Our customers want to film under water with one model of three-sensor DV camcorder, and have nothing to take it down in.
We want a diver-held underwater housing for it, with two lamps.

1. It works at 60 m in sea water (IP68). Each one is proof-tested at half as much pressure again.
2. It holds this 0.6 kg camcorder: body 75 wide, 76 high, 170 mm long, lens axis 38 mm above the base. The finder lies 47 mm above the lens axis; its housing reaches 57 mm above that axis and 20 mm behind the body. The base has a 1/4-20 thread and a locating hole 14 mm ahead of it. The record key is at the back, the zoom slider on the sloping right shoulder.
3. A gloved diver can record, zoom, and see the whole finder picture through a mask.
4. The lamps give 40 W together at 12 V for one hour, from rechargeable batteries. Aimed at a subject 1 m ahead, each stands at least 150 mm to the side of the lens, so that lit particles don't fog the picture.
5. Each lamp is aimed and switched by hand, and a brushing hand must not light it. A 30 N push on its front does no damage.
6. Two gloved hands hold it, with 100 mm of grip for each.
7. It weighs at most 8.5 kg in air, and is within 0.5 kg of neutral in sea water.
8. With the lamps ahead it fits a case 560 x 380 x 210 mm inside.
9. On a boat, the camcorder goes in and out without tools.
10. We sell ten a year, as a premium product.
11. The maker is a general machine shop with saws, printers, lathes and mills. Moulders, foundries, sheet-metal shops, platers, board makers and hardware dealers are within reach.

**Design reasoning**

**Keeping 60 m of water out**

1. **Let depth close the seals.** The air inside stays at surface pressure, so 60 m puts 0.6 MPa on every wall, and the proof test 0.9 MPa. On the 121.5 mm mouth that is π/4 · 121.5² · 0.6 = 7.0 kN. Every cover therefore sits on the outside, where water presses it home. No screw or dowel goes through a pressure wall.

2. **Three separate cases.** One battery in the hull would need a cable gland for each lamp, and a longer hull. I give each lamp its own sealed pod and pack. The price is two more caps to open for charging.

3. **A PVC pipe as hull.** With the lens central, the finder needs 57 mm of radius. Pressure pipe of 140 mm, bored to 120.5, gives 60.25; a 125 mm pipe with the same 9.75 mm wall would leave 52.75. Hoop stress in the plain wall is 0.6 · 140 / (2 · 9.75) = 4.3 MPa. Where the port's six stud lugs are let in, 4.2 mm of wall is left, and it rises to about 0.6 · 65 / 4.2 = 9.3 MPa, without counting the lugs. A long tube of this section buckles at about 2 · 3000 / 0.84 · (9.75/130)³ = 3.0 MPa. Aluminium is stiffer, but its fittings would need welding, epoxy or holes. PVC fittings are solvent-cemented on.

4. **One opening, at the front.** A removable back would add a second large seal. Instead a PVC dome is cemented over 45 mm of the pipe's end. It is eccentric: its top runs straight back to the eyepiece at finder height, while its underside tapers.

5. **A flat port.** A spherical port keeps the full angle of view, but needs a formed shell and a lens that focuses very close. A flat one costs about a quarter of the angle and can be turned from cast acrylic. It is 22 mm thick inside a 10 mm flange. The centre sees 1.25 · 0.6 · (66/22)² = 6.8 MPa. The flange root sees 18.3 N/mm · 5.5 mm / (10²/6) = 6.0 MPa before the notch effect of its 1.5 mm radius. A hard acetal ring spreads the 7 kN over the pipe's end, at about 2 MPa. One nitrile O-ring on the spigot seals, and six M4 wing nuts hold the port on the surface.

**Reaching the camcorder's keys**

6. **A sliding tray.** The camcorder is screwed to a PVC tray that runs in two grooved rails. A spring ball in each rail holds it, and the port presses it home through two rubber buffers. A slotted camera screw would need a screwdriver on the boat, so this one has a finger ring that folds into a pocket under the tray, if the screw stops with the ring pointing roughly aft. The ring is 16.4 mm wide: 20 N each from finger and thumb give 20 · 0.0164 = 0.33 N m, and clamp the camcorder with about 0.33 / (0.2 · 0.00635) = 260 N. Left hanging, the ring still clears the hull by 3 mm.

7. **Record.** A 5 mm stainless pin slides through the dome and one O-ring. Water pushes it in with π/4 · 5² · 0.6 = 12 N, so its spring starts at about 21 N and ends at 26. Friction is about 4.5 N. The pin returns at depth with about 4.5 N to spare, and takes about 31 N to press at the surface.

8. **Zoom.** A 6 mm shaft with two O-rings turns 20 degrees each way. Inside, two silicone fingers straddle the slider and give if it stops early. The torsion spring centres it with about 75 N mm, against an estimated 50 of friction at 60 m. At full swing the peg, 16 mm out, needs (118 + 50) / 16 = 10.5 N.

9. **No power switch.** A third gland would be one more leak path. The camcorder goes in switched on, with automatic shut-off disabled, and waits in standby. That drains its battery, and a camcorder without this setting must record throughout. Whether this model has it is still to be asked of the buyer; if not, the housing needs a power gland.

10. **Eyepiece.** A mask keeps the eye away from the finder. Lenses of f -40 and f 100 shrink the picture to 0.4 of its size, so that all of it should be seen from there.

**Holding it, and holding the light away from the lens**

11. **One bar for hands and lamps.** Lamps on the hull would stand too near the lens; jointed arms add joints and still need a separate grip. An arched PVC bar, 75 x 8 mm and 494 long, does both jobs. About 140 mm is free for each hand between saddle and post.

12. **Lamps that slip.** Each pod hangs on a C-shaped post and turns on an M6 screw. A disc spring loads a nylon washer with about 550 N, for an estimated 1.1 N m. A sideways knock of 1.1 / 0.106 = 10 N turns the lamp instead of breaking it. There is no stop; the diver re-aims.

**Twenty watts in each sealed plastic pod**

13. **Pod.** PVC pipe of 90 mm, bored to 77.5, takes ten sub-C nickel cells in two layers of five. The cap has two O-rings in a plain 82 mm bore at the mouth; its M80 thread lies behind them, so they never cross it.

14. **Heat.** An aluminium liner and nose lead the bulb's heat to the water. A thermistor cuts the lamp at 60 °C, so it burns only briefly in air. The glass, 5 mm thick, sees about 16 MPa.

15. **Gas.** Nickel cells can vent hydrogen. Each pod has a catalyst and a relief valve, and is charged with its cap off.

16. **Switch.** A magnet in an outside lever works a reed switch through the unpierced wall. The reed feeds only a MOSFET's gate and the cut-out's comparators, since the bulb's inrush would weld it. A ball detent of about 165 N mm asks 165 / 20 = 8 N at the tip.

17. **Trim.** Six stainless plates of about 60 g sit on studs low in the dome, with room for a seventh.

**Making ten a year**

- No moulds: ten sets don't repay them.
- Turned: hull, dome (its eccentric back is milled), port, seat, lugs, pod pieces, noses, eye tube, bezels, glands. Pipes are bored right through, because their walls vary.
- Milled: keel, saddle, lanyard block, rails, tray, posts, carriers, keepers, switch bosses, levers, zoom fork. The bar is bent hot, then milled.
- Laser-cut: trim plates. Etched: one switch board a lamp. Wound from 301 wire: the zoom and record springs. Cut from foam: the battery pads.
- Bought: camcorder, glass, lenses, bulbs, packs, valves, O-rings, ball plungers, stainless hardware.
- Paint is masked off seals, threads and cemented faces. That leaves the aluminium lamp noses bare at thread and window ring, where sea water pits them. They must be anodised, which isn't in the model yet.

**Assembly and service**

1. Set dowels, and press the ball plungers into the rails. Cement keel, saddle, lanyard block, rails, lugs, zoom boss and then the dome, with its eyepiece nose and record boss, to the hull. Cure for a day.
2. Bond and pin the lamp noses in the pod fronts; cement fronts, posts and switch bosses to the pods.
3. Fit studs, eyepiece, glands and trim plates.
4. Screw on the bar. Fit switch levers, bulbs, glass and bezels.
5. Build each carrier with pack and board, plug in the leads outside the pod, slide it in, and close the cap.
6. Hang the pods. Slide in the camcorder, clamp the zoom fork on the first fitting, and close the port crosswise.

No cable joins hull and pods. The leads of bulb and thermistor are long enough for the carrier to come out before they are unplugged.

**Check against the brief**

- 60 m, IP68, proof test: to be tested at 0.9 MPa. The port's centre then sees 10 MPa, and its flange root 9 MPa, or about 14 with the notch.
- Camcorder fit: met. The finder's corner, 57.3 mm from the axis, clears the 60.25 mm bore by 3 mm and the dome's pocket by 0.6, twice the tray's play.
- Record and zoom in gloves: to be tested. Recording takes one hand off the bar.
- Whole finder picture: to be tested.
- 40 W for an hour: 12 V · 2 Ah / 20 W = 1.2 h on paper; to be tested.
- Lamp offset: met, about 170 mm at 1 m.
- Aiming and switching by hand: about 10 N at the lamp's front and 8 N at the lever's tip; to be tested.
- Brushing hand: 8 N estimated; to be tested.
- 30 N on a lamp: met by calculation. The worst place is the post's head at its screw hole, where the rounded section has a modulus of about 190 mm³: 30 · 137 / 190 = 22 MPa with the push at the front's lower edge. A notch factor of 2 makes that about 43, against about 50 for PVC. The factor is a guess, so the first post is to be push-tested.
- Grip: met, about 140 mm a hand.
- Mass: met by estimate, 6.7 to 7.5 kg.
- Neutral within 0.5 kg: to be tested. About 7.0 litres carry 7.2 kg, so it may be 0.5 light or 0.3 heavy. Plates come off easily, but only one can be added.
- Case: met, about 500 x 345 x 182 mm.
- No tools: met for nuts, tray and the camcorder's screw, which turns by its finger ring. The greased port's pull, about 75 N, is to be tested.
- Premium price: not costed.

design.py (build123d, millimetres) builds the pieces and their assembly, and ends with product, the parts list, where each made piece names the folder of its shop programs. Its other words: bodies: what moves as one, the first standing still; joins: how the copies of a body hold; joints: a tree, each at 0 in the pose drawn; after: joints that move first; holds_by: the pair that keeps a setting, or hand, or load; stops: copies that meet at the end of a range; followers: pushed along until they touch; springs: their two ends; cables: drawn only; order: each copy with the way it comes from, and how far; show: about six seconds of the product at work; comes_out: pulls right out; window: a spring in windows of both bodies; pushed: stays until it is moved on; yearly: how many are made in a year; spec: the ratings, loads, sizes and flows of such a product; aside: pushed off its place meanwhile; tools: tool points with their payload. Part 1 of 3:

FILE: design.py
"""Diver-held camcorder housing for 60 m, with two battery lamps under a crossbar.

Hull and lamp pieces lie with X to the diver's right, Y up and Z aft. A turned contour is a list of
(diameter, z) or (diameter, z, corner radius) with z rising; a groove is (root diameter, from z, to z).
"""
from math import asin, atan2, copysign, cos, degrees, radians, sin, sqrt, tan

from build123d import *


CEMENT = 0.1  # play across a solvent-cemented seat
BOND = CEMENT / 2
EDGE = 0.5  # lead-in chamfer
SWAGE = 0.05  # the three ridges of a grooved pin are drawn as a band that is so much larger
GRUB, GRUB_L = 3, 8  # set screws, all with a locking patch
SEAT_LEAD = 0.8  # lead-in of the seats that a nose enters
PITCH = {3: 0.5, 4: 0.7, 5: 0.8, 6: 1.0}  # ISO 261 coarse
SINK_DOWN = 0.2  # countersunk heads lie so far under the face
SINK = {d: 2.24 * d + 2 * SINK_DOWN for d in PITCH}  # ISO 10642
DOWEL, DOWEL_IN, DOWEL_OUT, DOWEL_ROOM = 3, 3, 5, 0.2  # a dowel in two blind holes clocks each piece that is cemented on a round seat; its short end is in the pipe
DOWEL_HOLE = DOWEL + CEMENT
PLUNGER_D, PLUNGER_GRIP, PLUNGER_L, PLUNGER_BALL, PLUNGER_STROKE, NOTCH_D = 5, 0.07, 6, 4, 1, 3  # the detents of the tray and the lamp switches

# Hull: PVC pressure pipe 140 x 10.3, 16 bar (EN ISO 1452). Its wall comes up to 11.6 thick, so it is bored right through.
# Its outside comes up to 0.5 over size and 1.7 out of round, so the end that the dome is cemented on is turned.
HULL_D, HULL_WALL, HULL_WALL_MOST, HULL_L = 140, 10.3, 11.6, 205
HULL_BORE = 120.5
SEAL_BORE, SEAL_BORE_L = 121.5, 12
HULL_SPIGOT, HULL_SPIGOT_L = 139, 45
HULL_STEP = HULL_L - HULL_SPIGOT_L - 1  # the step lies clear of the dome's mouth, so that the dome seats on the pipe's end
HULL_OUTSIDE = [(HULL_D - 1, 0), (HULL_D, 0.5), (HULL_D, HULL_STEP), (HULL_SPIGOT, HULL_STEP + EDGE), (HULL_SPIGOT, HULL_L - 1), (HULL_SPIGOT - 2, HULL_L)]
HULL_INSIDE = [(SEAL_BORE + 1.4, 0), (SEAL_BORE, 2), (SEAL_BORE, SEAL_BORE_L), (HULL_BORE, SEAL_BORE_L + 1), (HULL_BORE, HULL_L - EDGE), (HULL_BORE + 2 * EDGE, HULL_L)]

# Port: a stepped acrylic disc with an O-ring on its spigot, held by six wing nuts. The sea's 7 kN go through the hard white seat into the pipe.
PORT_D, PORT_FLANGE, PORT_T = 164, 10, 22
PORT_SPIGOT = SEAL_BORE - 0.2
PORT_ROOT, SEAT_T = 1.5, 2.5
SEAT_OUTSIDE = [(HULL_D, -SEAT_T), (HULL_D, 0)]
SEAT_INSIDE = [(SEAL_BORE + 2 * PORT_ROOT, -SEAT_T), (SEAL_BORE, PORT_ROOT - SEAT_T), (SEAL_BORE, 0)]
STUDS, STUD_CIRCLE, STUD, STUD_L, STUD_HOLE = 6, 150, 4, 40, 4.5
# The O-ring is of nitrile, which its silicone grease does not swell. It is 115 x 2.5, stretched 2 % into its groove and squeezed 17 %, and drags with about 75 N
CORD, CORD_DEPTH, CORD_GROOVE = 2.5, 2.05, 3.3
PORT_OUTSIDE = [(PORT_D, 0, 1), (PORT_D, PORT_FLANGE, 0.5), (PORT_SPIGOT, PORT_FLANGE, PORT_ROOT), (PORT_SPIGOT, PORT_T - 1), (PORT_SPIGOT - 1.2, PORT_T)]
PORT_GROOVE = (SEAL_BORE - 2 * CORD_DEPTH, 16, 16 + CORD_GROOVE)
PORT_Z = -SEAT_T - PORT_FLANGE
AXIS_HEIGHT = PORT_D / 2 + 2  # the keel keeps the port's rim off the deck

LUG_D, LUG_L, LUG_NOSE, LUG_STUD_END, LUG_LOCK_Z = 20, 26, 9, 20, 17
LUG_OUTSIDE = [(LUG_NOSE, -SEAT_T), (LUG_NOSE, 0), (LUG_D - 1, 0), (LUG_D, 0.5), (LUG_D, LUG_L, 3)]

# Rear dome, machined from rod: its top runs straight from the collar to the eyepiece
DOME_D, DOME_COLLAR, DOME_L, NECK_D = 150, HULL_SPIGOT_L, 61, 56
EYE_Y = (DOME_D - NECK_D) / 2
DOME_OUTSIDE = [(DOME_D - 3, -DOME_COLLAR), (DOME_D, 1.5 - DOME_COLLAR), (DOME_D, 0)]
DOME_INSIDE = [(HULL_SPIGOT + 2, -DOME_COLLAR), (HULL_SPIGOT + CEMENT, 1 - DOME_COLLAR), (HULL_SPIGOT + CEMENT, 0), (HULL_BORE, 0), (HULL_BORE, 7), (72, 33)]
DOME_POCKET_D, DOME_POCKET_Y, DOME_POCKET_Z, EYE_SEAT_Z, EYE_TUNNEL_D, DOME_DOWEL_Y = 80, 18, 40, 35, 30, -65
DOME_FLOOR = DOME_INSIDE[-1][1]

# Trim weights: plates on two studs in the dome balance the lamps under water; their number, seven at most, is set on the first dive
WEIGHTS, WEIGHT_T, WEIGHT_R, WEIGHT_Y, WEIGHT_TOP, WEIGHT_CORNER, WEIGHT_PLAY = 6, 3, 54, 10, -8, 10, 0.5
WEIGHT_STUDS, WEIGHT_STUD_L, WEIGHT_STUD_IN = [(20, -23), (-20, -23)], 35, 8

# Crossbar, saddle, keel and side block. The bar is the diver's grip.
BAR_W, BAR_T, BAR_R, BAR_SLOPE, BAR_END, BAR_EDGE = 75, 8, 1500, 7, 65, 3
BAR_TIP = [(0, -BAR_W / 2), (25, -BAR_W / 2, 70), (BAR_END, -24, 18), (BAR_END, 24, 18), (25, BAR_W / 2, 70), (0, BAR_W / 2)]
BAR_HEIGHT, BAR_Y = AXIS_HEIGHT + 98, 43  # top of the arch, and its middle line aft of the hull's mouth
BAR_SCREW, BAR_SCREW_L, BAR_HOLE = 5, 20, 5.5
BAR_SCREWS = [(0, -4), (21, 26), (-21, 26)]
PIVOT_OUT, PIVOT_AFT, PIVOT, PIVOT_HOLE, PIVOT_L = 18, 15, 6, 6.1, 25  # the lamps turn on friction alone, and slip under a knock
TOE_IN = {1: 11, -1: 16}
SADDLE_W, SADDLE_Z, SADDLE_L, TUNNEL_W, TUNNEL_Y, TUNNEL_R = 100, 30, 48, 60, 77.5, 7
SADDLE_TOP = BAR_HEIGHT - BAR_T - AXIS_HEIGHT
SADDLE_DOWEL_ANGLE = 35
KEEL_W, KEEL_Z, KEEL_L, KEEL_R = 76, 35, 122, 8
BLOCK_ANGLE, BLOCK_Z, BLOCK_L, BLOCK_W, BLOCK_SEAT, BLOCK_TOP, BLOCK_EDGE = -105, 126, 32, 14, 68, 80, 2
LANYARD_HOLE, LANYARD_AT = 5, 74

# Camera tray on two rails. A dowel in each rail runs to the end of a keyway in the hull, and the tray keeps them parallel while the cement sets
RAIL_X, RAIL_W, RAIL_TOP, RAIL_H, RAIL_Z, RAIL_L = 26, 15, -39, 15, 20, 180
RAIL_KEY_ANGLE, RAIL_KEY_END = 141, 8
RAIL_MIDDLE = RAIL_Z + RAIL_L / 2
KEYWAY_Z = RAIL_Z + RAIL_L - RAIL_KEY_END - DOWEL / 2
TRAY_W, TRAY_T, TRAY_TOP, TRAY_Z, TRAY_L, TONGUE_T, TRAY_PLAY = 60, 10, -38, 12, 188, 6, 0.3
TRAY_LAND, TRAY_NOTCH_W, TRAY_NOTCH_L, TRAY_NOTCH_R, REBATE_R = 46, 46, 14, 4, 2.5
RAMP, RAMP_LOW, RAMP_HIGH, TAPER_LOW, TAPER_HIGH = 4, 3, 1.2, 2, 2.5  # lead-ins of 1 in 4 on groove and tongue catch a tray that comes 5 low or 4 high
GROOVE_X, GROOVE_Y, GROOVE_W = TRAY_W / 2 + TRAY_PLAY, TRAY_TOP - TRAY_T + TONGUE_T / 2, TONGUE_T + 2 * TRAY_PLAY
TRAY_BALL_OUT = TRAY_PLAY + (PLUNGER_BALL - sqrt(PLUNGER_BALL**2 - NOTCH_D**2)) / 2  # a ball in each rail drops into a notch, and the two hold the tray home with 12 N
BUFFER_D, BUFFER_T = 5, 3  # the port squeezes them by 0.5
PULL_D, PULL_HOLE, PULL_X, PULL_DEPTH = 2.5, 2.6, 17, 12  # a cord, its ends glued in
TRIPOD_Z, TRIPOD, TRIPOD_HOLE, TRIPOD_BORE, TRIPOD_BORE_L = 95, 6.35, 6.6, 22, 4.5  # ISO 1222: 1/4-20 UNC
TRIPOD_BORE_AFT = 4  # the pocket lies so far aft of the screw, and leaves 3.8 for a fingernail behind the folded ring
INDEX_PIN, INDEX_PIN_L, INDEX_AHEAD, INDEX_OUT = 5, 14, 14, 4  # the camcorder's locating pin

# Camcorder; the housing is made to its measure. Only record and zoom pass the wall: the camcorder goes in switched on, with its automatic shut-off
# set to never, and waits in standby. Its zoom slider is a low nub on the sloping shoulder
CAM_Z, CAM_L, CAM_W, CAM_KEY_OUT, CAM_KEY_TRAVEL = 26, 170, 75, 2.5, 1
CAM_SHOULDER, CAM_FACET, CAM_NUB_Z, CAM_NUB_D, CAM_NUB_H, CAM_NUB_TRAVEL, CAM_NUB_FOOT = 33, 42, 123, 5, 3, 3, 8

# Zoom control, square to the hull's wall: the lever points aft, the fork forward. Its z counts from the hull's axis.
ZOOM_ANGLE, ZOOM_Z, ZOOM_SWING = CAM_SHOULDER, 132, 20
ZOOM_BOSS_D, ZOOM_SEAT, ZOOM_TOP, ZOOM_SPIGOT, ZOOM_BOTTOM, ZOOM_BORE, ZOOM_DOWEL_R = 34, 67.5, 77, 16, 57, 6, 12.5
ZOOM_SHAFT, ZOOM_COLLAR, ZOOM_FLAT, ZOOM_LEVER_Z, ZOOM_LEVER_T = ZOOM_BORE - 0.06, 9, 2.4, 83, 9
ZOOM_FLAT_L = 4  # the lever's set screw bears on a flat; the fork's bears in a groove, so that the fork is clamped where the camcorder's nub centres it
ZOOM_PIN, ZOOM_POST_R, ZOOM_POST_L, ZOOM_PIN_R, ZOOM_PIN_L, ZOOM_SLOT, ZOOM_SLOT_DEPTH = 3, 8.8, 14, 14, 20, 3.5, 2.5
ZOOM_SLOT_SWING = ZOOM_SWING - degrees((ZOOM_SLOT - ZOOM_PIN) / 2 / ZOOM_PIN_R)  # the pin runs clear of the slot's flanks, and meets only its ends
ZOOM_HUB, ZOOM_ARM, ZOOM_PEG, ZOOM_PEG_H, ZOOM_PEG_R = 21, 16, 10, 12, 2
ZOOM_PIN_IN = 12
ZOOM_POST_Z, POST_SLOT, POST_SLOT_DEPTH = 70.5, 3.8, 2  # the spring's post stands on the floor of its hole and reaches 1.5 into the lever, so no leg can pass over it
# Two rubber fingers straddle the nub with 0.5 of play, move it 2.7 each way, and give if it ends sooner
FORK_Z, FORK_T, FORK_W, FORK_L, FORK_BACK, FORK_PIN_L, FINGER_D, FINGER_L, FINGER_PLAY = 49, 7.7, 19, 13, 7, 12, 6, 6, 0.5
FORK_R = ZOOM_Z - CAM_NUB_Z
FINGERS = [(FORK_R, side * ((CAM_NUB_D + FINGER_D) / 2 + FINGER_PLAY)) for side in (1, -1)]
ZOOM_FLATS = [ZOOM_LEVER_Z + ZOOM_LEVER_T / 2, FORK_Z + FORK_T / 2]
THRUST_D, THRUST_T, THRUST_RECESS = 12, 1.6, 12.2
ZOOM_BOSS_OUTSIDE = [(ZOOM_SPIGOT - 1, ZOOM_BOTTOM), (ZOOM_SPIGOT - CEMENT, ZOOM_BOTTOM + EDGE), (ZOOM_SPIGOT - CEMENT, ZOOM_SEAT), (ZOOM_BOSS_D - CEMENT, ZOOM_SEAT), (ZOOM_BOSS_D - CEMENT, ZOOM_TOP, 0.5)]
ZOOM_SHAFT_END = ZOOM_LEVER_Z + ZOOM_LEVER_T
ZOOM_SHAFT_OUTSIDE = [(ZOOM_SHAFT - 1, FORK_Z), (ZOOM_SHAFT, FORK_Z + EDGE), (ZOOM_SHAFT, ZOOM_TOP), (ZOOM_COLLAR, ZOOM_TOP), (ZOOM_COLLAR, ZOOM_LEVER_Z),
                      (ZOOM_SHAFT, ZOOM_LEVER_Z), (ZOOM_SHAFT, ZOOM_SHAFT_END - EDGE), (ZOOM_SHAFT - 1, ZOOM_SHAFT_END)]
FORK_GROOVE = (2 * ZOOM_FLAT, ZOOM_FLATS[1] - ZOOM_FLAT_L / 2, ZOOM_FLATS[1] + ZOOM_FLAT_L / 2)
ZOOM_GROOVES = [(4.4, z, z + 1.4) for z in (60, 63.5)]  # O-rings 4.2 x 1
COIL_WIRE, COIL_R, COIL_TURNS, COIL_PITCH, COIL_KNEE, COIL_LEG, COIL_PRELOAD = 1.1, 5.5, 3, 1.3, 2.3, 17, 35  # 75 to 118 N mm against 50 of friction at 60 m

# Record button, through the dome; its z counts from the boss's outer face. The spring gives 21 to 26 N against 12 N of water at 60 m
# and 4.5 N of friction, at 570 MPa at most. The tip is screwed in or out until the key just gives. The bush is locked with thread sealant,
# and is driven through the hull's mouth by a deep 13 mm socket, which passes over pin and tip
RECORD_X, RECORD_Y, RECORD_Z, RECORD_STROKE = 20, 2, 270, 3
RECORD_BOSS_D, RECORD_SEAT, RECORD_SPIGOT, RECORD_BOSS_L = 24, -15, 20, 29
RECORD_PIN, RECORD_HOLE, RECORD_GUIDE, RECORD_RING_D, RECORD_RING_L, RECORD_RING_LEAD = 5, 5.1, 6, 7.5, 2.1, 0.3
RECORD_RING_Z = -RECORD_GUIDE - RECORD_RING_L
RECORD_WASHER_Z = RECORD_RING_Z - 1
RECORD_RING_SEAT = [(RECORD_RING_D + 2 * RECORD_RING_LEAD, RECORD_RING_Z), (RECORD_RING_D, RECORD_RING_Z + RECORD_RING_LEAD), (RECORD_RING_D, -RECORD_GUIDE)]
BUSH_THREAD, BUSH_PITCH, BUSH_THREAD_L, BUSH_BORE, BUSH_NOSE, BUSH_HEAD, BUSH_HEAD_L, BUSH_FLATS = 12, 1, 12, 8.4, 10.6, 15, 6, 13
CLIP_GROOVE, CLIP_T, SPRING_L, SPRING_FREE, SPRING_D, SPRING_WIRE, SPRING_COILS = 3.2, 0.6, 21, 31.5, 8, 1, 13
SHIM_D, SHIM_T = 8, 0.5
SPRING_Z = RECORD_WASHER_Z - CLIP_T - SHIM_T - SPRING_L
BUSH_SHOULDER = -RECORD_BOSS_L - 0.3
BUTTON_D, BUTTON_L, BUTTON_THREAD, BUTTON_THREAD_L = 16, 15, 4, 10
TIP_D, TIP_L, TIP_WALL, TIP_SET, TIP_THREAD_L = 8, 13, 3, 3, 14
TIP_Z = CAM_Z + CAM_L + CAM_KEY_OUT - CAM_KEY_TRAVEL + RECORD_STROKE - RECORD_Z
PIN_END = TIP_Z + TIP_WALL + TIP_SET
RECORD_BOSS_OUTSIDE = [(RECORD_SPIGOT - 1, -RECORD_BOSS_L), (RECORD_SPIGOT - CEMENT, EDGE - RECORD_BOSS_L), (RECORD_SPIGOT - CEMENT, RECORD_SEAT),
                       (RECORD_BOSS_D - CEMENT, RECORD_SEAT), (RECORD_BOSS_D - CEMENT, 0, 2)]
BUSH_OUTSIDE = [(BUSH_FLATS - 1, BUSH_SHOULDER - BUSH_HEAD_L), (BUSH_HEAD, BUSH_SHOULDER - BUSH_HEAD_L + 1), (BUSH_HEAD, BUSH_SHOULDER), (BUSH_THREAD, BUSH_SHOULDER),
                (BUSH_THREAD, BUSH_SHOULDER + BUSH_THREAD_L - 0.7), (BUSH_NOSE, BUSH_SHOULDER + BUSH_THREAD_L), (BUSH_NOSE, RECORD_WASHER_Z)]
BUSH_RELIEF = (BUSH_NOSE, BUSH_SHOULDER, BUSH_SHOULDER + 2)
PIN_OUTSIDE = [(BUTTON_THREAD - 1, PIN_END), (BUTTON_THREAD, PIN_END + EDGE), (BUTTON_THREAD, PIN_END + TIP_THREAD_L), (RECORD_PIN, PIN_END + TIP_THREAD_L, 0.2),
               (RECORD_PIN, RECORD_STROKE, 0.2), (BUTTON_THREAD, RECORD_STROKE),
               (BUTTON_THREAD, RECORD_STROKE + BUTTON_THREAD_L - EDGE), (BUTTON_THREAD - 1, RECORD_STROKE + BUTTON_THREAD_L)]
PIN_GROOVES = [(CLIP_GROOVE, RECORD_WASHER_Z - CLIP_T - 0.05, RECORD_WASHER_Z), (3, RECORD_STROKE, RECORD_STROKE + 1.3),
               (3, PIN_END + TIP_THREAD_L - 1.3, PIN_END + TIP_THREAD_L)]  # DIN 6799 3.2, and two thread reliefs
BUTTON_OUTSIDE = [(BUTTON_D - 1, 0), (BUTTON_D, EDGE), (BUTTON_D, BUTTON_L, 3)]

# Lamp pod: PVC pressure pipe 90 x 6.7, 16 bar, whose wall comes up to 7.6 thick, so it is bored right through; its z counts from the swivel
POD_D, POD_WALL, POD_WALL_MOST, POD_FRONT, POD_REAR, FRONT_T, FRONT_L = 90, 6.7, 7.6, -70, 43, 10, 17
POD_BORE, POD_DOWEL_Y = 77.5, 41.9
# The cap's two O-rings run in a plain bore at the mouth, and never cross the thread, which lies dry behind them. They are squeezed 17 %;
# rings and thread are greased, and the cap closes with about 2.5 N m
CAP_THREAD, CAP_PITCH, CAP_THREAD_Z, CAP_THREAD_L, CAP_SEAL, CAP_CORD, CAP_GROOVE_ROOT, CAP_GROOVE_W = 80, 1.5, -15, 11, 82, 2, 78.7, 2.7
POD_THREAD = (POD_REAR + CAP_THREAD_Z - CAP_THREAD_L, POD_REAR + CAP_THREAD_Z)
POD_OUTSIDE = [(POD_D - 0.6, POD_FRONT), (POD_D, POD_FRONT + 0.3), (POD_D, POD_REAR - 1), (POD_D - 2, POD_REAR)]
POD_INSIDE = [(POD_BORE + 1, POD_FRONT), (POD_BORE, POD_FRONT + EDGE), (POD_BORE, POD_THREAD[0] - 5), (CAP_THREAD - CAP_PITCH, POD_THREAD[0] - 3), (CAP_THREAD - CAP_PITCH, POD_THREAD[1]),
              (CAP_SEAL, POD_THREAD[1] + 1.5), (CAP_SEAL, POD_REAR - 1.7), (CAP_SEAL + 1.2, POD_REAR)]
POD_RELIEF = (CAP_THREAD + 0.4, POD_THREAD[0] - 3, POD_THREAD[0])
FRONT_OUTSIDE = [(POD_D, 0, 3), (POD_D, FRONT_T - 0.3), (POD_D - 0.6, FRONT_T), (POD_BORE - CEMENT, FRONT_T), (POD_BORE - CEMENT, FRONT_L - EDGE), (POD_BORE - 1, FRONT_L)]
POD_FACE = POD_FRONT - FRONT_T
CAP_D, CAP_GRIP, CAP_CROWN, CAP_BORE, CAP_FLOOR = 100, 15, 23, 64, 12.5
CAP_FLUTES, CAP_FLUTE_D, CAP_FLUTE_DEPTH = 30, 6, 1.2
CAP_SPIGOT, CAP_END = CAP_SEAL - 0.2, CAP_THREAD_Z - CAP_THREAD_L - 0.5
CAP_RELIEF = (CAP_THREAD - 2.4, CAP_THREAD_Z, CAP_THREAD_Z + 2.5)
CAP_OUTSIDE = [(CAP_THREAD - 2.4, CAP_END), (CAP_THREAD, CAP_END + 1.2), (CAP_THREAD, CAP_RELIEF[2]), (CAP_SPIGOT - 0.6, CAP_RELIEF[2]), (CAP_SPIGOT, CAP_RELIEF[2] + 0.3), (CAP_SPIGOT, 0),
               (CAP_D, 0, 1), (CAP_D, CAP_GRIP, 3), (76, CAP_CROWN)]
CAP_INSIDE = [(CAP_BORE + 7, CAP_END), (CAP_BORE, CAP_END + 6), (CAP_BORE, CAP_FLOOR)]
CAP_GROOVES = [(CAP_GROOVE_ROOT, z, z + CAP_GROOVE_W) for z in (-10.7, -6)]
# A catalyst burns off the hydrogen of a venting cell, and a valve in the cap lets out what pressure is left
VALVE_THREAD, VALVE_PITCH, VALVE_L, VALVE_CORD, VALVE_SEAT, VALVE_SEAT_L, CATALYST_D, CATALYST_L, CATALYST_IN = 10, 1, 9, 1.5, 13.8, 1.2, 6, 10, 4

# Nose, window and bezel, of the same sizes on the lamps and the eyepiece; their z counts from the nose's shoulder.
# A lamp's liner and nose are of aluminium, and lead the bulb's heat to the water. That nose is bonded with epoxy. Since PVC swells more when warm,
# an O-ring seals it, and two pins keep it from turning or lifting; the pod's tube covers their ends.
# The rings of noses and windows are of silicone, for the heat. They are never greased, since silicone grease swells them.
# The eyepiece's nose stays cool, and is of PVC like the dome: solvent cement welds the two into one over 20 mm of its spigot, and they swell alike.
NOSE_Y, NOSE_SEAT, NECK_L, NOSE_L, NOSE_THREAD, NOSE_PITCH = -14, 45, 9, 18, 52, 1.5
NOSE_SPIGOT_L, NOSE_PIN, NOSE_PIN_L, NOSE_PIN_IN, NOSE_PIN_HOLE = 25, 3, 14, 2, 3.2
NOSE_PIN_Z, NOSE_PIN_X = (FRONT_T + FRONT_L) / 2, (NOSE_SEAT - CEMENT) / 2 - NOSE_PIN_IN
SENSOR_Y, SENSOR_Z, SENSOR_FLAT_L, SENSOR_T, SENSOR_L, SENSOR_D, SENSOR_SCREW_L = 22.1, 21, 7.5, 1, 11.5, 3.4, 4  # a thermistor is screwed to the nose, beside its seat in the PVC
NOSE_BORE, LINER_SEAT, LINER_SEAT_L, WINDOW_RING_D, WINDOW_RING_L, WINDOW_CORD = 38, 40, 4, 45.6, 1.6, 2
NOSE_OUTSIDE = [(NOSE_THREAD - 2, -NOSE_L), (NOSE_THREAD, 1 - NOSE_L), (NOSE_THREAD, -NECK_L), (NECK_D, -NECK_L, 1), (NECK_D, 0),
                (NOSE_SEAT - CEMENT, 0), (NOSE_SEAT - CEMENT, NOSE_SPIGOT_L - EDGE), (NOSE_SEAT - 1, NOSE_SPIGOT_L)]
NOSE_INSIDE = [(WINDOW_RING_D, -NOSE_L), (WINDOW_RING_D, WINDOW_RING_L - NOSE_L), (LINER_SEAT, WINDOW_RING_L - NOSE_L), (LINER_SEAT, LINER_SEAT_L - NOSE_L),
               (NOSE_BORE, LINER_SEAT_L - NOSE_L), (NOSE_BORE, NOSE_SPIGOT_L)]
NOSE_CORD, NOSE_GROOVE = 1.5, (42.6, 5, 7)
NOSE_RELIEF = (NOSE_THREAD - 2.4, -NECK_L - 2.5, -NECK_L)
WINDOW_D, WINDOW_T, WINDOW_PILOT, WINDOW_PILOT_L = 50, 5, 50.2, 2  # the bezel centres the glass on a land 1.9 wide
BEZEL_D, BEZEL_OPENING, BEZEL_LIP, BEZEL_FLUTES, BEZEL_FLUTE_D, BEZEL_FLUTE_DEPTH = 57, 38, 3, 24, 4, 0.7
BEZEL_FRONT, BEZEL_REAR = -NOSE_L - WINDOW_T - BEZEL_LIP, -NECK_L - 0.5
BEZEL_OUTSIDE = [(BEZEL_D, BEZEL_FRONT, 4), (BEZEL_D, BEZEL_REAR, 0.5)]
BEZEL_RELIEF = (NOSE_THREAD + 0.4, BEZEL_FRONT + BEZEL_LIP + WINDOW_PILOT_L, -NOSE_L)
BEZEL_INSIDE = [(BEZEL_OPENING + 2, BEZEL_FRONT), (BEZEL_OPENING, BEZEL_FRONT + 1), (BEZEL_OPENING, BEZEL_FRONT + BEZEL_LIP), (WINDOW_PILOT, BEZEL_FRONT + BEZEL_LIP),
                (WINDOW_PILOT, BEZEL_RELIEF[1]), (NOSE_THREAD - NOSE_PITCH, BEZEL_RELIEF[1] + 1), (NOSE_THREAD - NOSE_PITCH, BEZEL_REAR)]
BULB_D, BULB_RIM, BULB_L, BULB_PINS, BULB_Z = 35, 3, 33, 5.3, -17  # IEC 60061 GU5.3 base, 35 mm reflector
HOLDER_Z, HOLDER_L, HOLDER_SCREWS, HOLDER_EAR, LINER_FLOOR, LINER_HOLE = 16, 10, 22, 2, 4, 12
LINER_EYE, LINER_EYE_Z = 10, -4  # cross holes through which the bulb is pushed out
LINER_FRONT, LINER_REAR, LINER_D = 0.3 - NOSE_L, HOLDER_Z + HOLDER_L + LINER_FLOOR, NOSE_BORE - 0.2
LINER_FLANGE = [(LINER_SEAT - 0.7, LINER_FRONT), (LINER_SEAT - 0.1, LINER_FRONT + 0.3), (LINER_SEAT - 0.1, LINER_SEAT_L - NOSE_L), (LINER_D, LINER_SEAT_L - NOSE_L)]
LINER_OUTSIDE = [*LINER_FLANGE, (LINER_D, LINER_REAR - 1), (LINER_D - 2, LINER_REAR)]
LINER_INSIDE = [(BULB_D + 0.6, LINER_FRONT), (BULB_D + 0.6, BULB_Z + BULB_RIM), (BULB_D - 2, BULB_Z + BULB_RIM), (BULB_D - 2, HOLDER_Z + HOLDER_L)]

# Eyepiece: a reversed Galilean pair of 0.4 x on the finder's axis. From behind a mask it shows 22 degrees of the finder.
# A lens is (diameter, thickness at the rim, focal length); both turn their curved face to the eye
EYE_LENS, FIELD_LENS, GLASS_INDEX = (30, 2.5, 100), (20, 4.6, -40), 1.517
EYE_LENS_Z, FIELD_LENS_Z, EYE_TUBE_END, EYE_TUBE_NECK, EYE_TUBE_BORE, EYE_TUBE_STOP, EYE_TUBE_STEP = -12.3, 42, 47, 26, 27, 18, 20
EYE_TUBE_OUTSIDE = [*LINER_FLANGE, (LINER_D, NOSE_SPIGOT_L - EDGE), (LINER_D - 1, NOSE_SPIGOT_L), (EYE_TUBE_NECK, NOSE_SPIGOT_L), (EYE_TUBE_NECK, EYE_TUBE_END - EDGE), (EYE_TUBE_NECK - 1, EYE_TUBE_END)]
EYE_TUBE_INSIDE = [(EYE_LENS[0] + 1, LINER_FRONT), (EYE_LENS[0] + CEMENT, LINER_FRONT + EDGE), (EYE_LENS[0] + CEMENT, EYE_LENS_Z), (EYE_TUBE_BORE, EYE_LENS_Z), (EYE_TUBE_BORE, EYE_TUBE_STEP),
                   (EYE_TUBE_STOP, EYE_TUBE_STEP), (EYE_TUBE_STOP, FIELD_LENS_Z), (FIELD_LENS[0] + CEMENT, FIELD_LENS_Z), (FIELD_LENS[0] + CEMENT, EYE_TUBE_END - EDGE), (FIELD_LENS[0] + 1, EYE_TUBE_END)]

# Post: a C of PVC sheet between pod and bar. The swivel screw, greased under its head, takes 13 of thread in the post, and a set screw locks it there.
POST_T, POST_FRONT, POST_LEG, POST_FOOT, POST_FOOT_T, POST_FOOT_END = 12, -26, 14, 43, 10, 21
POST_TOP, POST_HEAD_T, POST_HEAD_END, POST_INNER_R, POST_OUTER_R, POST_EDGE = 90, 15, 13, 6, 5, 3
POST_LOCK_Y = POST_TOP - POST_HEAD_T / 2
BIG_WASHER_HOLE, BIG_WASHER_D, BIG_WASHER_T = 6.4, 18, 1.6  # ISO 7093: stainless over the bar, nylon under it
DISC_HOLE, DISC_D, DISC_T, DISC_H = 6.2, 12.5, 0.7, 0.8  # DIN 2093, squeezed from 1.0: about 550 N, and 1.1 N m of friction
POST_OUTLINE = [(POST_FRONT, POST_FOOT), (POST_FOOT_END, POST_FOOT), (POST_FOOT_END, POST_FOOT + POST_FOOT_T, POST_OUTER_R),
                (POST_FRONT + POST_LEG, POST_FOOT + POST_FOOT_T, POST_INNER_R), (POST_FRONT + POST_LEG, POST_TOP - POST_HEAD_T, POST_INNER_R),
                (POST_HEAD_END, POST_TOP - POST_HEAD_T, POST_OUTER_R), (POST_HEAD_END, POST_TOP), (POST_FRONT, POST_TOP)]

# Lamp switch: a lever with a magnet, over a reed switch; its z counts from the pod's axis
SWITCH_ANGLE, SWITCH_Z, SWITCH_SWING, SWITCH_SET = -20, 13, 90, {1: 28, -1: 70}  # on when it points forward
SWITCH_BOSS_D, SWITCH_SEAT, SWITCH_TOP, SWITCH_SCREW = 16, 43.5, 51, 3
DOG_W, DOG_H, DOG_ROOM = 4, 2.5, 2.7  # two dogs on the boss end the lever's travel
LEVER_T, LEVER_HUB, LEVER_L, LEVER_TIP, LEVER_EDGE = 8, 15, 20, 11, 1.5
SHOULDER_D, SHOULDER_L, SHOULDER_THREAD_L, SHOULDER_HEAD, SHOULDER_HEAD_L, LEVER_HOLE, LEVER_BORE = 4, 6, 7, 7, 3, 4.1, 8
MAGNET_D, MAGNET_T, MAGNET_R, MAGNET_POTTING = 8, 5, 19, 0.7  # under epoxy
REED_AHEAD = 11  # the reed switch lies so far ahead of the magnet at on; the steel cans of the cells beside it draw off part of the field, so it is a sensitive one
DRAG_CORD, DRAG_GAP = 1.5, 1.1  # an O-ring under the screw's head holds the lever down on the boss
DETENT_R, DETENT_LAND, DETENT_SUNK = 10.5, 8, 0.25  # a ball in the lever drops into a dimple in the boss at off and at on: about 165 N mm, or 8 N at the tip
DIMPLES = [(DETENT_R * cos(radians(SWITCH_SWING / 2)), side * DETENT_R * sin(radians(SWITCH_SWING / 2))) for side in (1, -1)]

# Battery, carrier and switch board. A keeper on four pillars between the cells holds the pack in its nest, and the cap clears it by 1.5.
# The pack stays in the pod, and is charged with the cap off, through the keeper's hole and the socket in its end.
# For service two screws, which a driver reaches past the keeper's rim, free the carrier; it comes out with pack, board and all plugs
CELL_D, CELL_L, CELLS_ROUND, CELL_R, PACK_L = 23, 43, 5, 19.5, 88  # IEC 61951 sub-C
CELL_PLACES = [(CELL_R * sin(radians(a)), CELL_R * cos(radians(a))) for a in range(36, 360, 360 // CELLS_ROUND)]
VALLEYS = [radians(a) for a in range(0, 360, 360 // CELLS_ROUND)]  # the pack's leads lie in the top one
PILLAR_R, SPACER_R, CATALYST_R = 25.5, 34, 33
PILLAR_PLACES = [(PILLAR_R * sin(a), PILLAR_R * cos(a)) for a in VALLEYS[1:]]
SPACER_PLACES = [(SPACER_R * sin(a), SPACER_R * cos(a)) for a in (VALLEYS[1], VALLEYS[-1])]
CATALYST_PLACE = (CATALYST_R * sin(VALLEYS[2]), CATALYST_R * cos(VALLEYS[2]))
SPACER_L, PILLAR_L, SPACER_THREAD_L, SPACER_TAPPED_L, SMALL, SMALL_HOLE = 20, 60, 6, 8, 3, 3.4
CARRIER_D, CARRIER_L, CARRIER_FLOOR, CARRIER_FLAT, CARRIER_LEAD, CELL_POCKET, CARRIER_CORE = POD_BORE - 0.5, 34, 4, 30, 1, 23.6, 42
CARRIER_SCREW_L = 40
CHANNEL_W, CHANNEL_Z = 16, 20  # room under the board for the battery socket's pins and the pack's leads
CARRIER_Z = POD_FACE + FRONT_L + SPACER_L
KEEPER_D, KEEPER_HOLE, KEEPER_T, KEEPER_SCREW_L = 62, 24, 3, 8
KEEPER_Z = CARRIER_Z + CARRIER_L + PILLAR_L
PAD_D, PAD_HOLE, PAD_T = 42, KEEPER_HOLE, 3  # a ring under the keeper, squeezed by a third, presses the cells with about 45 N; gas goes round the keeper's rim to the valve
BOARD_L, BOARD_W, BOARD_T, BOARD_Z, BOARD_R, BOARD_HOLE = 56, 34, 1.6, -33, 2, 3.2
BOARD_SCREWS, BOARD_SCREW_L = (-6, 5), 8
PLUG_W, PLUG_T, SOCKET_L, PLUG_L, PLUG_IN, PLUG_PINS, PLUG_WALL, PLUG_GRIP = 10.2, 5.2, 10, 7, 5.5, 5, 0.6, 0.02  # AMASS XT30
BATTERY_SOCKET_X, BATTERY_PINS_X, LAMP_SOCKET_X, PIN_HOLE = 18, 15, -13.5, 1.9
SENSOR_SOCKET, SENSOR_PLUG, SENSOR_PLUG_IN, SENSOR_PINS, SENSOR_PIN_HOLE, SENSOR_SOCKET_Y = (5.9, 4.5, 6), (4.8, 3.4, 6.8), 4.8, 2, 0.75, 13.3  # JST PH


def outline(points, plane=Plane.XY):
    """A face through points (u, v) or (u, v, corner radius)."""
    with BuildSketch(plane) as sketch:
        with BuildLine():
            Polyline([p[:2] for p in points], close=True)
        make_face()
        for u, v, r in (p for p in points if len(p) > 2):
            fillet(sketch.vertices().sort_by_distance((u, v, 0))[0], r)
    return sketch.sketch


def half_section(outside, inside=None):
    """The face that a turned piece is revolved from; without an inside it reaches the axis."""
    inside = inside or [(0, outside[0][1]), (0, outside[-1][1])]
    return outline([(d / 2, *rest) for d, *rest in outside + inside[::-1]], Plane.XZ)


def cut_groove(root, start, end, rim):
    revolve(half_section([(max(root, rim), start), (max(root, rim), end)], [(min(root, rim), start), (min(root, rim), end)]), Axis.Z, mode=Mode.SUBTRACT)


def bore(d, start, end, plane=Plane.XY, at=((0, 0),)):
    """Flat-bottomed holes along the plane's normal."""
    with BuildSketch(plane.offset(start)) as holes:
        with Locations(*at):
            Circle(d / 2)
    extrude(holes.sketch, amount=end - start, mode=Mode.SUBTRACT)


def boss(d, start, end, plane=Plane.XY, at=((0, 0),)):
    with BuildSketch(plane.offset(start)) as discs:
        with Locations(*at):
            Circle(d / 2)
    extrude(discs.sketch, amount=end - start)


def tap_depths(size, screw_in, pitch=None):
    """How deep a blind hole is tapped and drilled for a screw that goes so far in."""
    pitch = pitch or PITCH[size]
    return screw_in + 1.5 * pitch, screw_in + 3 * pitch


def tapped(size, screw_in, mouth, pitch=None):
    """A blind tapped hole that goes down from the plane mouth."""
    core = size - (pitch or PITCH[size])
    thread, drill = tap_depths(size, screw_in, pitch)
    contour = [(0, -drill - 0.3 * core), (core, -drill), (core, -thread), (size, -thread), (size, 0), (0, 0)]
    revolve(mouth.location * outline([(d / 2, z) for d, z in contour], Plane.XZ), Axis(mouth.origin, mouth.z_dir), mode=Mode.SUBTRACT)


def dowel_hole(mouth, length):
    """A blind drilled hole for so much of a dowel, which goes down from the plane mouth."""
    depth = length + DOWEL_ROOM
    contour = [(0, -depth - 0.3 * DOWEL_HOLE), (DOWEL_HOLE, -depth), (DOWEL_HOLE, 1), (0, 1)]
    revolve(mouth.location * outline([(d / 2, z) for d, z in contour], Plane.XZ), Axis(mouth.origin, mouth.z_dir), mode=Mode.SUBTRACT)


def arc_slot(radius, width, start, sweep, plane):
    with BuildSketch(plane) as slot:
        with BuildLine(mode=Mode.PRIVATE) as line:
            CenterArc((0, 0), radius, start, sweep)
        SlotArc(line.edge(), width)
    return slot.sketch


def lever_outline(hub, length, tip):
    """Two circles on the X axis and their tangents."""
    lean = asin((hub - tip) / 2 / length)
    a, b = Vector(sin(lean), cos(lean)) * hub / 2, Vector(length, 0) + Vector(sin(lean), cos(lean)) * tip / 2
    with BuildSketch() as sketch:
        with BuildLine():
            Line(a, b)
            ThreePointArc(b, (length + tip / 2, 0), (b.X, -b.Y))
            Line((b.X, -b.Y), (a.X, -a.Y))
            ThreePointArc((a.X, -a.Y), (-hub / 2, 0), a)
        make_face()
    return sketch.sketch


def ring_of(count, diameter):
    return [(diameter / 2 * cos(radians(k * 360 / count)), diameter / 2 * sin(radians(k * 360 / count))) for k in range(count)]


def radial(angle, z):
    """A plane on a pipe's axis that looks outward, so many degrees from the top; its X points forward."""
    return Plane((0, 0, z), x_dir=(0, 0, -1), z_dir=(sin(radians(angle)), cos(radians(angle)), 0))


def upward(y, z=0, x=0):
    return Plane((x, y, z), x_dir=(0, 0, 1), z_dir=(0, 1, 0))


def forward(z, x=0, y=0):
    return Plane((x, y, z), x_dir=(-1, 0, 0), z_dir=(0, 0, -1))


def dome_radius(z):
    """The dome's sections shrink along an ellipse from the collar to the neck."""
    return sqrt(DOME_D**2 - (DOME_D**2 - NECK_D**2) * (z / DOME_L) ** 2) / 2


def bar_end(side):
    """The top face of a straight end of the bar, from where the arch ends."""
    return Plane(Pos(0, 0, -BAR_R) * Rot(0, side * BAR_SLOPE, 0) * Pos(0, 0, BAR_R))


def hull_dowels():
    """Where the dowels of keel, saddle, zoom boss and dome leave the hull."""
    return [radial(180, KEEL_Z + KEEL_L / 2).offset(HULL_D / 2), radial(SADDLE_DOWEL_ANGLE, SADDLE_Z + SADDLE_L / 2).offset(HULL_D / 2),
            radial(ZOOM_ANGLE, ZOOM_Z - ZOOM_DOWEL_R).offset(ZOOM_SEAT), Plane((0, DOME_DOWEL_Y, HULL_L))]


def keyways():
    with BuildSketch() as sketch:
        with Locations(*[Rot(0, 0, 90 + side * RAIL_KEY_ANGLE) * Pos(HULL_BORE / 2, 0) for side in (1, -1)]):
            SlotCenterToCenter(2 * DOWEL_IN, DOWEL_HOLE)
    return sketch.sketch


def block_outline(play=0):
    with BuildSketch() as sketch:
        SlotOverall(BLOCK_L + 2 * play, BLOCK_W + 2 * play)
    return sketch.sketch


def make_hull():
    with BuildPart() as hull:
        revolve(half_section(HULL_OUTSIDE, HULL_INSIDE), Axis.Z)
        bore(LUG_D + CEMENT, 0, LUG_L, at=ring_of(STUDS, STUD_CIRCLE))
        bore(ZOOM_BOSS_D, ZOOM_SEAT, HULL_D, radial(ZOOM_ANGLE, ZOOM_Z))
        bore(ZOOM_SPIGOT, 0, HULL_D, radial(ZOOM_ANGLE, ZOOM_Z))
        extrude(radial(BLOCK_ANGLE, BLOCK_Z).offset(BLOCK_SEAT).location * block_outline(BOND), amount=HULL_WALL, mode=Mode.SUBTRACT)
        extrude(Pos(0, 0, KEYWAY_Z) * keyways(), dir=(0, 0, 1), amount=HULL_L - KEYWAY_Z, mode=Mode.SUBTRACT)
        for mouth in hull_dowels():
            dowel_hole(mouth, DOWEL_IN)
    return hull.part


def make_side_block():
    """Takes the diver's lanyard; its z counts from the hull's axis."""
    with BuildPart() as block:
        extrude(Pos(0, 0, BLOCK_SEAT) * block_outline(), amount=BLOCK_TOP - BLOCK_SEAT)
        fillet(block.edges().group_by(Axis.Z)[-1], BLOCK_EDGE)
        chamfer(block.edges().group_by(Axis.Z)[0], EDGE)
        bore(LANYARD_HOLE, -BLOCK_W, BLOCK_W, Plane.XZ, at=[(0, LANYARD_AT)])
    return block.part


def make_lug():
    with BuildPart() as lug:
        revolve(half_section(LUG_OUTSIDE), Axis.Z)
        tapped(STUD, LUG_STUD_END + SEAT_T, forward(-SEAT_T))
        bore(GRUB, 0, LUG_D, Plane.YZ, at=[(0, LUG_LOCK_Z)])  # a set screw locks the stud
    return lug.part


def make_port():
    with BuildPart() as port:
        revolve(half_section(PORT_OUTSIDE), Axis.Z)
        cut_groove(*PORT_GROOVE, PORT_D)
        bore(STUD_HOLE, 0, PORT_FLANGE, at=ring_of(STUDS, STUD_CIRCLE))
    return port.part


def make_port_seat():
    with BuildPart() as seat:
        revolve(half_section(SEAT_OUTSIDE, SEAT_INSIDE), Axis.Z)
    return seat.part


def weight_outline(play=0):
    with BuildSketch() as sketch:
        with Locations((0, WEIGHT_Y)):
            Circle(WEIGHT_R + play)
        split(bisect_by=upward(WEIGHT_TOP + play), keep=Keep.BOTTOM)
        fillet(sketch.vertices().group_by(Axis.Y)[-1], WEIGHT_CORNER + play)
    return sketch.sketch


def make_dome():
    with BuildPart() as dome:
        for z in [DOME_L * sin(radians(a)) for a in (*range(0, 73, 6), 80, 90)]:
            with BuildSketch(Plane.XY.offset(z)):
                with Locations((0, DOME_D / 2 - dome_radius(z))):
                    Circle(dome_radius(z))
        loft()
        revolve(half_section(DOME_OUTSIDE), Axis.Z)
        revolve(half_section(DOME_INSIDE), Axis.Z, mode=Mode.SUBTRACT)
        bore(DOME_POCKET_D, 0, DOME_POCKET_Z, at=[(0, DOME_POCKET_Y)])
        extrude(weight_outline(WEIGHT_PLAY), dir=(0, 0, 1), amount=DOME_FLOOR, mode=Mode.SUBTRACT)
        for x, y in WEIGHT_STUDS:
            tapped(STUD, WEIGHT_STUD_IN, forward(DOME_FLOOR, x, y))
        with Locations((0, EYE_Y, DOME_L)):
            CounterSinkHole(NOSE_SEAT / 2, NOSE_SEAT / 2 + SEAT_LEAD, DOME_L - EYE_SEAT_Z, 60)
        bore(EYE_TUNNEL_D, 0, DOME_L, at=[(0, EYE_Y)])
        dowel_hole(forward(0, y=DOME_DOWEL_Y), DOWEL_OUT)
        bore(RECORD_SPIGOT, 0, DOME_L, at=[(RECORD_X, RECORD_Y)])
        bore(RECORD_BOSS_D, RECORD_Z + RECORD_SEAT - HULL_L, DOME_L + 1, at=[(RECORD_X, RECORD_Y)])
    return dome.part


def saddle_outline():
    with BuildSketch() as sketch:
        with Locations((0, SADDLE_TOP - BAR_R + BAR_T)):
            Circle(BAR_R - BAR_T)
        Rectangle(SADDLE_W, HULL_D, align=(Align.CENTER, Align.MIN), mode=Mode.INTERSECT)
        Circle(HULL_D / 2 + BOND, mode=Mode.SUBTRACT)
        RectangleRounded(TUNNEL_W, 2 * TUNNEL_Y, TUNNEL_R, mode=Mode.SUBTRACT)
    return sketch.sketch


def make_saddle():
    with BuildPart() as saddle:
        extrude(saddle_outline(), amount=SADDLE_L)
        bore(BAR_SCREW, TUNNEL_Y - 1, SADDLE_TOP + 1, upward(0), at=[(BAR_Y + y - SADDLE_Z, -x) for x, y in BAR_SCREWS])
        dowel_hole(-radial(SADDLE_DOWEL_ANGLE, SADDLE_L / 2).offset(HULL_D / 2), DOWEL_OUT)
    return saddle.part


def make_keel():
    """Lies as on the deck: X across, Y aft, Z up."""
    with BuildPart() as keel:
        with BuildSketch():
            RectangleRounded(KEEL_W, KEEL_L, KEEL_R)
        extrude(amount=AXIS_HEIGHT / 2)
        bore(HULL_D + CEMENT, -KEEL_L, KEEL_L, Plane.XZ, at=[(0, AXIS_HEIGHT)])
        dowel_hole(Plane.XY.offset(AXIS_HEIGHT - HULL_D / 2), DOWEL_OUT)
    return keel.part


def make_crossbar():
    with BuildPart() as bar:
        with BuildSketch(Plane(bar_end(-1).location * Plane.YZ.location)):
            with Locations((0, -BAR_T / 2)):
                RectangleRounded(BAR_W, BAR_T, BAR_EDGE)
        revolve(axis=Axis((0, 0, -BAR_R), (0, 1, 0)), revolution_arc=2 * BAR_SLOPE)
        with BuildPart(mode=Mode.PRIVATE) as tip:
            extrude(outline(BAR_TIP), dir=(0, 0, -1), amount=BAR_T)
            fillet([e for e in tip.edges() if e.center().X > 1 and abs((e % 0).Z) < 0.5], BAR_EDGE)
        for side in (1, -1):
            end = bar_end(side)
            add(end.location * Rot(0, 0, 90 - 90 * side) * tip.part)
            bore(PIVOT_HOLE, -BAR_T, 0, end, at=[(side * PIVOT_OUT, PIVOT_AFT)])
        with Locations(*[Location((x, y, 1), (0, 0, 90)) for x, y in BAR_SCREWS]):
            CounterSinkHole(BAR_HOLE / 2, SINK[BAR_SCREW] / 2 + 1, 2 * BAR_T, 90)
    return bar.part


def groove_floor():
    """The middle of the floor of a rail's groove: X along it, Y up."""
    return Plane((GROOVE_X, GROOVE_Y, 0), x_dir=(0, 0, 1), z_dir=(-1, 0, 0))


def rail_key(end):
    """Where a dowel leaves a rail's back. Both ends are alike, so that one rail serves either side."""
    return radial(RAIL_KEY_ANGLE, end * (RAIL_L / 2 - RAIL_KEY_END)).offset(HULL_BORE / 2 - BOND)


def make_rail():
    end, w = RAIL_L / 2, GROOVE_W / 2
    flanks = [(end - RAMP * RAMP_LOW, -w), (end, -w - RAMP_LOW), (end, w + RAMP_HIGH), (end - RAMP * RAMP_HIGH, w)]
    with BuildPart() as rail:
        with BuildSketch():
            with Locations((RAIL_X, RAIL_TOP)):
                Rectangle(RAIL_W, RAIL_H, align=(Align.MIN, Align.MAX))
            Circle(HULL_BORE / 2 - BOND, mode=Mode.INTERSECT)
        extrude(amount=end, both=True)
        extrude(outline(flanks + [(-x, y) for x, y in flanks[::-1]], groove_floor()), dir=(-1, 0, 0), amount=RAIL_W, mode=Mode.SUBTRACT)
        bore(PLUNGER_D, -RAIL_W, 0, groove_floor())
        for side in (1, -1):
            dowel_hole(rail_key(side), DOWEL_OUT)
    return rail.part


def tray_outline():
    w, n = TRAY_W / 2, TRAY_NOTCH_W / 2
    return outline([(-w, 0, 1), (-n, 0, 1), (-n, TRAY_NOTCH_L, TRAY_NOTCH_R), (n, TRAY_NOTCH_L, TRAY_NOTCH_R), (n, 0, 1), (w, 0, 1), (w, TRAY_L, 5), (-w, TRAY_L, 5)])


def make_tray():
    """Lies flat, Y aft. The horns in front stop on the rails, and the port presses them there through two buffers."""
    with BuildPart() as tray:
        extrude(tray_outline(), dir=(0, 0, 1), amount=TRAY_T)
        with BuildSketch(Plane.XY.offset(TONGUE_T)):
            with Locations(*[(side * (TRAY_LAND + TRAY_W) / 2, RAIL_Z - TRAY_Z + TRAY_L) for side in (1, -1)]):
                RectangleRounded(TRAY_W, 2 * TRAY_L, REBATE_R)
        extrude(amount=TRAY_T, mode=Mode.SUBTRACT)
        for face, tip in ((0, TAPER_LOW), (TRAY_T, TONGUE_T - TAPER_HIGH)):
            extrude(outline([(TRAY_L - RAMP * abs(tip - face), face), (TRAY_L, face), (TRAY_L, tip)], Plane.YZ), amount=TRAY_W, both=True, mode=Mode.SUBTRACT)
        bore(NOTCH_D, 0, TRAY_T, at=[(side * TRAY_W / 2, RAIL_MIDDLE - TRAY_Z) for side in (1, -1)])
        bore(TRIPOD_HOLE, 0, TRAY_T, at=[(0, TRIPOD_Z - TRAY_Z)])
        bore(TRIPOD_BORE, 0, TRIPOD_BORE_L, at=[(0, TRIPOD_Z + TRIPOD_BORE_AFT - TRAY_Z)])
        bore(INDEX_PIN, 0, TRAY_T, at=[(0, TRIPOD_Z - INDEX_AHEAD - TRAY_Z)])
        bore(PULL_HOLE, -TRAY_NOTCH_L - PULL_DEPTH, 0, Plane.XZ, at=[(PULL_X, TRAY_T / 2), (-PULL_X, TRAY_T / 2)])
    return tray.part


def make_trim_weight():
    with BuildPart() as weight:
        extrude(weight_outline(), dir=(0, 0, 1), amount=WEIGHT_T)
        bore(STUD_HOLE, 0, WEIGHT_T, at=WEIGHT_STUDS)
    return weight.part

def make_zoom_boss():
    with BuildPart() as body:
        revolve(half_section(ZOOM_BOSS_OUTSIDE), Axis.Z)
        with Locations((0, 0, ZOOM_TOP - THRUST_T)):
            CounterSinkHole(ZOOM_BORE / 2, ZOOM_BORE / 2 + EDGE, ZOOM_TOP, 60)
        bore(THRUST_RECESS, ZOOM_TOP - THRUST_T, ZOOM_TOP)
        bore(ZOOM_PIN, ZOOM_POST_Z, ZOOM_TOP, at=[(ZOOM_POST_R, 0)])
        dowel_hole(forward(ZOOM_SEAT, -ZOOM_DOWEL_R), DOWEL_OUT)
        extrude(arc_slot(ZOOM_PIN_R, ZOOM_SLOT, -ZOOM_SLOT_SWING, 2 * ZOOM_SLOT_SWING, Plane.XY.offset(ZOOM_TOP)), dir=(0, 0, -1), amount=ZOOM_SLOT_DEPTH, mode=Mode.SUBTRACT)
    return body.part


def make_zoom_shaft():
    with BuildPart() as shaft:
        revolve(half_section(ZOOM_SHAFT_OUTSIDE), Axis.Z)
        for groove in [FORK_GROOVE, *ZOOM_GROOVES]:
            cut_groove(*groove, ZOOM_COLLAR)
        with Locations((ZOOM_FLAT + ZOOM_BORE / 2, 0, ZOOM_FLATS[0])):
            Box(ZOOM_BORE, ZOOM_BORE, ZOOM_FLAT_L, mode=Mode.SUBTRACT)
    return shaft.part


def make_zoom_lever():
    with BuildPart() as lever:
        extrude(lever_outline(ZOOM_HUB, ZOOM_ARM, ZOOM_PEG + 2), dir=(0, 0, 1), amount=ZOOM_LEVER_T)
        boss(ZOOM_PEG, ZOOM_LEVER_T, ZOOM_LEVER_T + ZOOM_PEG_H, at=[(ZOOM_ARM, 0)])
        fillet(lever.edges().group_by(Axis.Z)[-1], ZOOM_PEG_R)
        bore(ZOOM_BORE, 0, ZOOM_LEVER_T)
        bore(ZOOM_PIN, 0, ZOOM_PIN_IN + 0.5, at=[(ZOOM_PIN_R, 0)])
        extrude(arc_slot(ZOOM_POST_R, POST_SLOT, -ZOOM_SWING, 2 * ZOOM_SWING, Plane.XY), dir=(0, 0, 1), amount=POST_SLOT_DEPTH, mode=Mode.SUBTRACT)
        bore(GRUB, -ZOOM_HUB, 0, Plane.YZ, at=[(0, ZOOM_LEVER_T / 2)])
    return lever.part


def fork_outline():
    w = FORK_W / 2
    return outline([(-FORK_BACK, -w, FORK_BACK), (FORK_L, -w, 3), (FORK_L, w, 3), (-FORK_BACK, w, FORK_BACK)])


def make_zoom_fork():
    with BuildPart() as fork:
        extrude(fork_outline(), dir=(0, 0, 1), amount=FORK_T)
        bore(ZOOM_BORE, 0, FORK_T)
        bore(ZOOM_PIN, 0, FORK_PIN_L - FINGER_L, at=FINGERS)
        bore(GRUB, 0, FORK_L, Plane.YZ, at=[(0, FORK_T / 2)])
    return fork.part


def coil_knee():
    """Where a leg's bend has its centre, and the angle at which it meets the coil."""
    y = COIL_KNEE - (ZOOM_PIN + COIL_WIRE) / 2
    x = sqrt((COIL_R + COIL_KNEE) ** 2 - y * y)
    return x, y, degrees(atan2(y, x))


def make_zoom_spring():
    """Its legs cross when it is free. Spread, they pinch the two pins, so it winds tighter whichever way the lever goes."""
    x, y, angle = coil_knee()
    turns = COIL_TURNS - angle / 180
    with BuildPart() as spring:
        revolve(half_section(*[[(2 * COIL_R + side * COIL_WIRE, z) for z in (-COIL_WIRE / 2, turns * COIL_PITCH + COIL_WIRE / 2)] for side in (1, -1)]), Axis.Z)
        for side, z in ((1, 0), (-1, turns * COIL_PITCH)):
            with BuildLine(Plane.XY.offset(z)) as leg:
                straight = Line((COIL_LEG, side * (y - COIL_KNEE)), (x, side * (y - COIL_KNEE)))
                JernArc(straight @ 1, (-1, 0), COIL_KNEE, -side * (80 - angle))
            with BuildSketch(Plane(leg.wire() @ 0, z_dir=leg.wire() % 0)):
                Circle(COIL_WIRE / 2 - 0.01)
            sweep(path=leg.wire())
    return spring.part


def make_record_boss():
    with BuildPart() as body:
        revolve(half_section(RECORD_BOSS_OUTSIDE), Axis.Z)
        bore(RECORD_HOLE, -RECORD_BOSS_L, 0)
        revolve(half_section(RECORD_RING_SEAT), Axis.Z, mode=Mode.SUBTRACT)
        bore(BUSH_THREAD - BUSH_PITCH, -RECORD_BOSS_L, RECORD_RING_Z)
        bore(BUSH_THREAD, -RECORD_BOSS_L, tap_depths(BUSH_THREAD, BUSH_THREAD_L, BUSH_PITCH)[0] - RECORD_BOSS_L)
    return body.part


def make_record_bush():
    with BuildPart() as bush:
        revolve(half_section(BUSH_OUTSIDE), Axis.Z)
        cut_groove(*BUSH_RELIEF, BUSH_HEAD)
        bore(RECORD_HOLE, -RECORD_BOSS_L - 2 * BUSH_HEAD_L, 0)
        bore(BUSH_BORE, SPRING_Z, 0)
        with BuildSketch(Plane.XY.offset(BUSH_SHOULDER)):
            Circle(BUSH_HEAD)
            RegularPolygon(BUSH_FLATS / 2, 6, major_radius=False, mode=Mode.SUBTRACT)
        extrude(amount=-BUSH_HEAD_L, mode=Mode.SUBTRACT)
    return bush.part


def make_record_pin():
    with BuildPart() as pin:
        revolve(half_section(PIN_OUTSIDE), Axis.Z)
        for groove in PIN_GROOVES:
            cut_groove(*groove, 2 * RECORD_PIN)
    return pin.part


def make_record_button():
    with BuildPart() as button:
        revolve(half_section(BUTTON_OUTSIDE), Axis.Z)
        tapped(BUTTON_THREAD, BUTTON_THREAD_L, forward(0))
    return button.part


def make_record_spring():
    return make_washer(SPRING_D - 2 * SPRING_WIRE, SPRING_D, SPRING_L)


def foot_seat():
    """The housing for the post's foot, as seen from above: X aft."""
    w, r = POST_T / 2 + BOND, POST_EDGE + BOND
    return outline([(POST_FRONT - BOND, -w, r), (POST_FOOT_END + BOND, -w, r), (POST_FOOT_END + BOND, w, r), (POST_FRONT - BOND, w, r)])


def switch_boss_outline(play=0):
    """The hub, and the quadrant that the detent's ball runs on, which lies about the X axis."""
    def polar(radius, angle):
        return Vector(radius * cos(radians(angle)), radius * sin(radians(angle)))

    hub, land = SWITCH_BOSS_D / 2 + play, DETENT_LAND / 2 + play
    flank = SWITCH_SWING / 2 + 90 - degrees(asin((hub - land) / DETENT_R))
    a, b, c = polar(hub, flank), Vector(DIMPLES[0]) + polar(land, flank), polar(DETENT_R + land, SWITCH_SWING / 2)
    with BuildSketch() as sketch:
        with BuildLine():
            ThreePointArc(a, (-hub, 0), (a.X, -a.Y))
            ThreePointArc(c, (DETENT_R + land, 0), (c.X, -c.Y))
            for side in (1, -1):
                Line((a.X, side * a.Y), (b.X, side * b.Y))
                RadiusArc((b.X, side * b.Y), (c.X, side * c.Y), side * land)
        make_face()
    return sketch.sketch


def make_pod_tube():
    with BuildPart() as tube:
        revolve(half_section(POD_OUTSIDE, POD_INSIDE), Axis.Z)
        bore(CAP_THREAD, POD_THREAD[0], POD_REAR)
        bore(*POD_RELIEF)
        extrude(upward(POST_FOOT).location * foot_seat(), dir=(0, 1, 0), amount=POD_WALL, mode=Mode.SUBTRACT)
        seat = radial(SWITCH_ANGLE, SWITCH_Z).offset(SWITCH_SEAT)
        extrude(seat.location * Rot(0, 0, SWITCH_SWING / 2) * switch_boss_outline(BOND), dir=seat.z_dir, amount=POD_WALL, mode=Mode.SUBTRACT)
        dowel_hole(forward(POD_FRONT, y=POD_DOWEL_Y), DOWEL_IN)
    return tube.part


def make_pod_front():
    with BuildPart() as front:
        revolve(half_section(FRONT_OUTSIDE), Axis.Z)
        with Locations(forward(0, y=NOSE_Y)):
            CounterSinkHole(NOSE_SEAT / 2, NOSE_SEAT / 2 + SEAT_LEAD, FRONT_L, 60)
        for x, y in SPACER_PLACES:
            tapped(SMALL, SPACER_THREAD_L, Plane((x, y, FRONT_L)))
        bore(NOSE_PIN, -POD_D, POD_D, Plane.YZ, at=[(NOSE_Y, NOSE_PIN_Z)])
        dowel_hole(Plane((0, POD_DOWEL_Y, FRONT_T)), DOWEL_OUT)
    return front.part
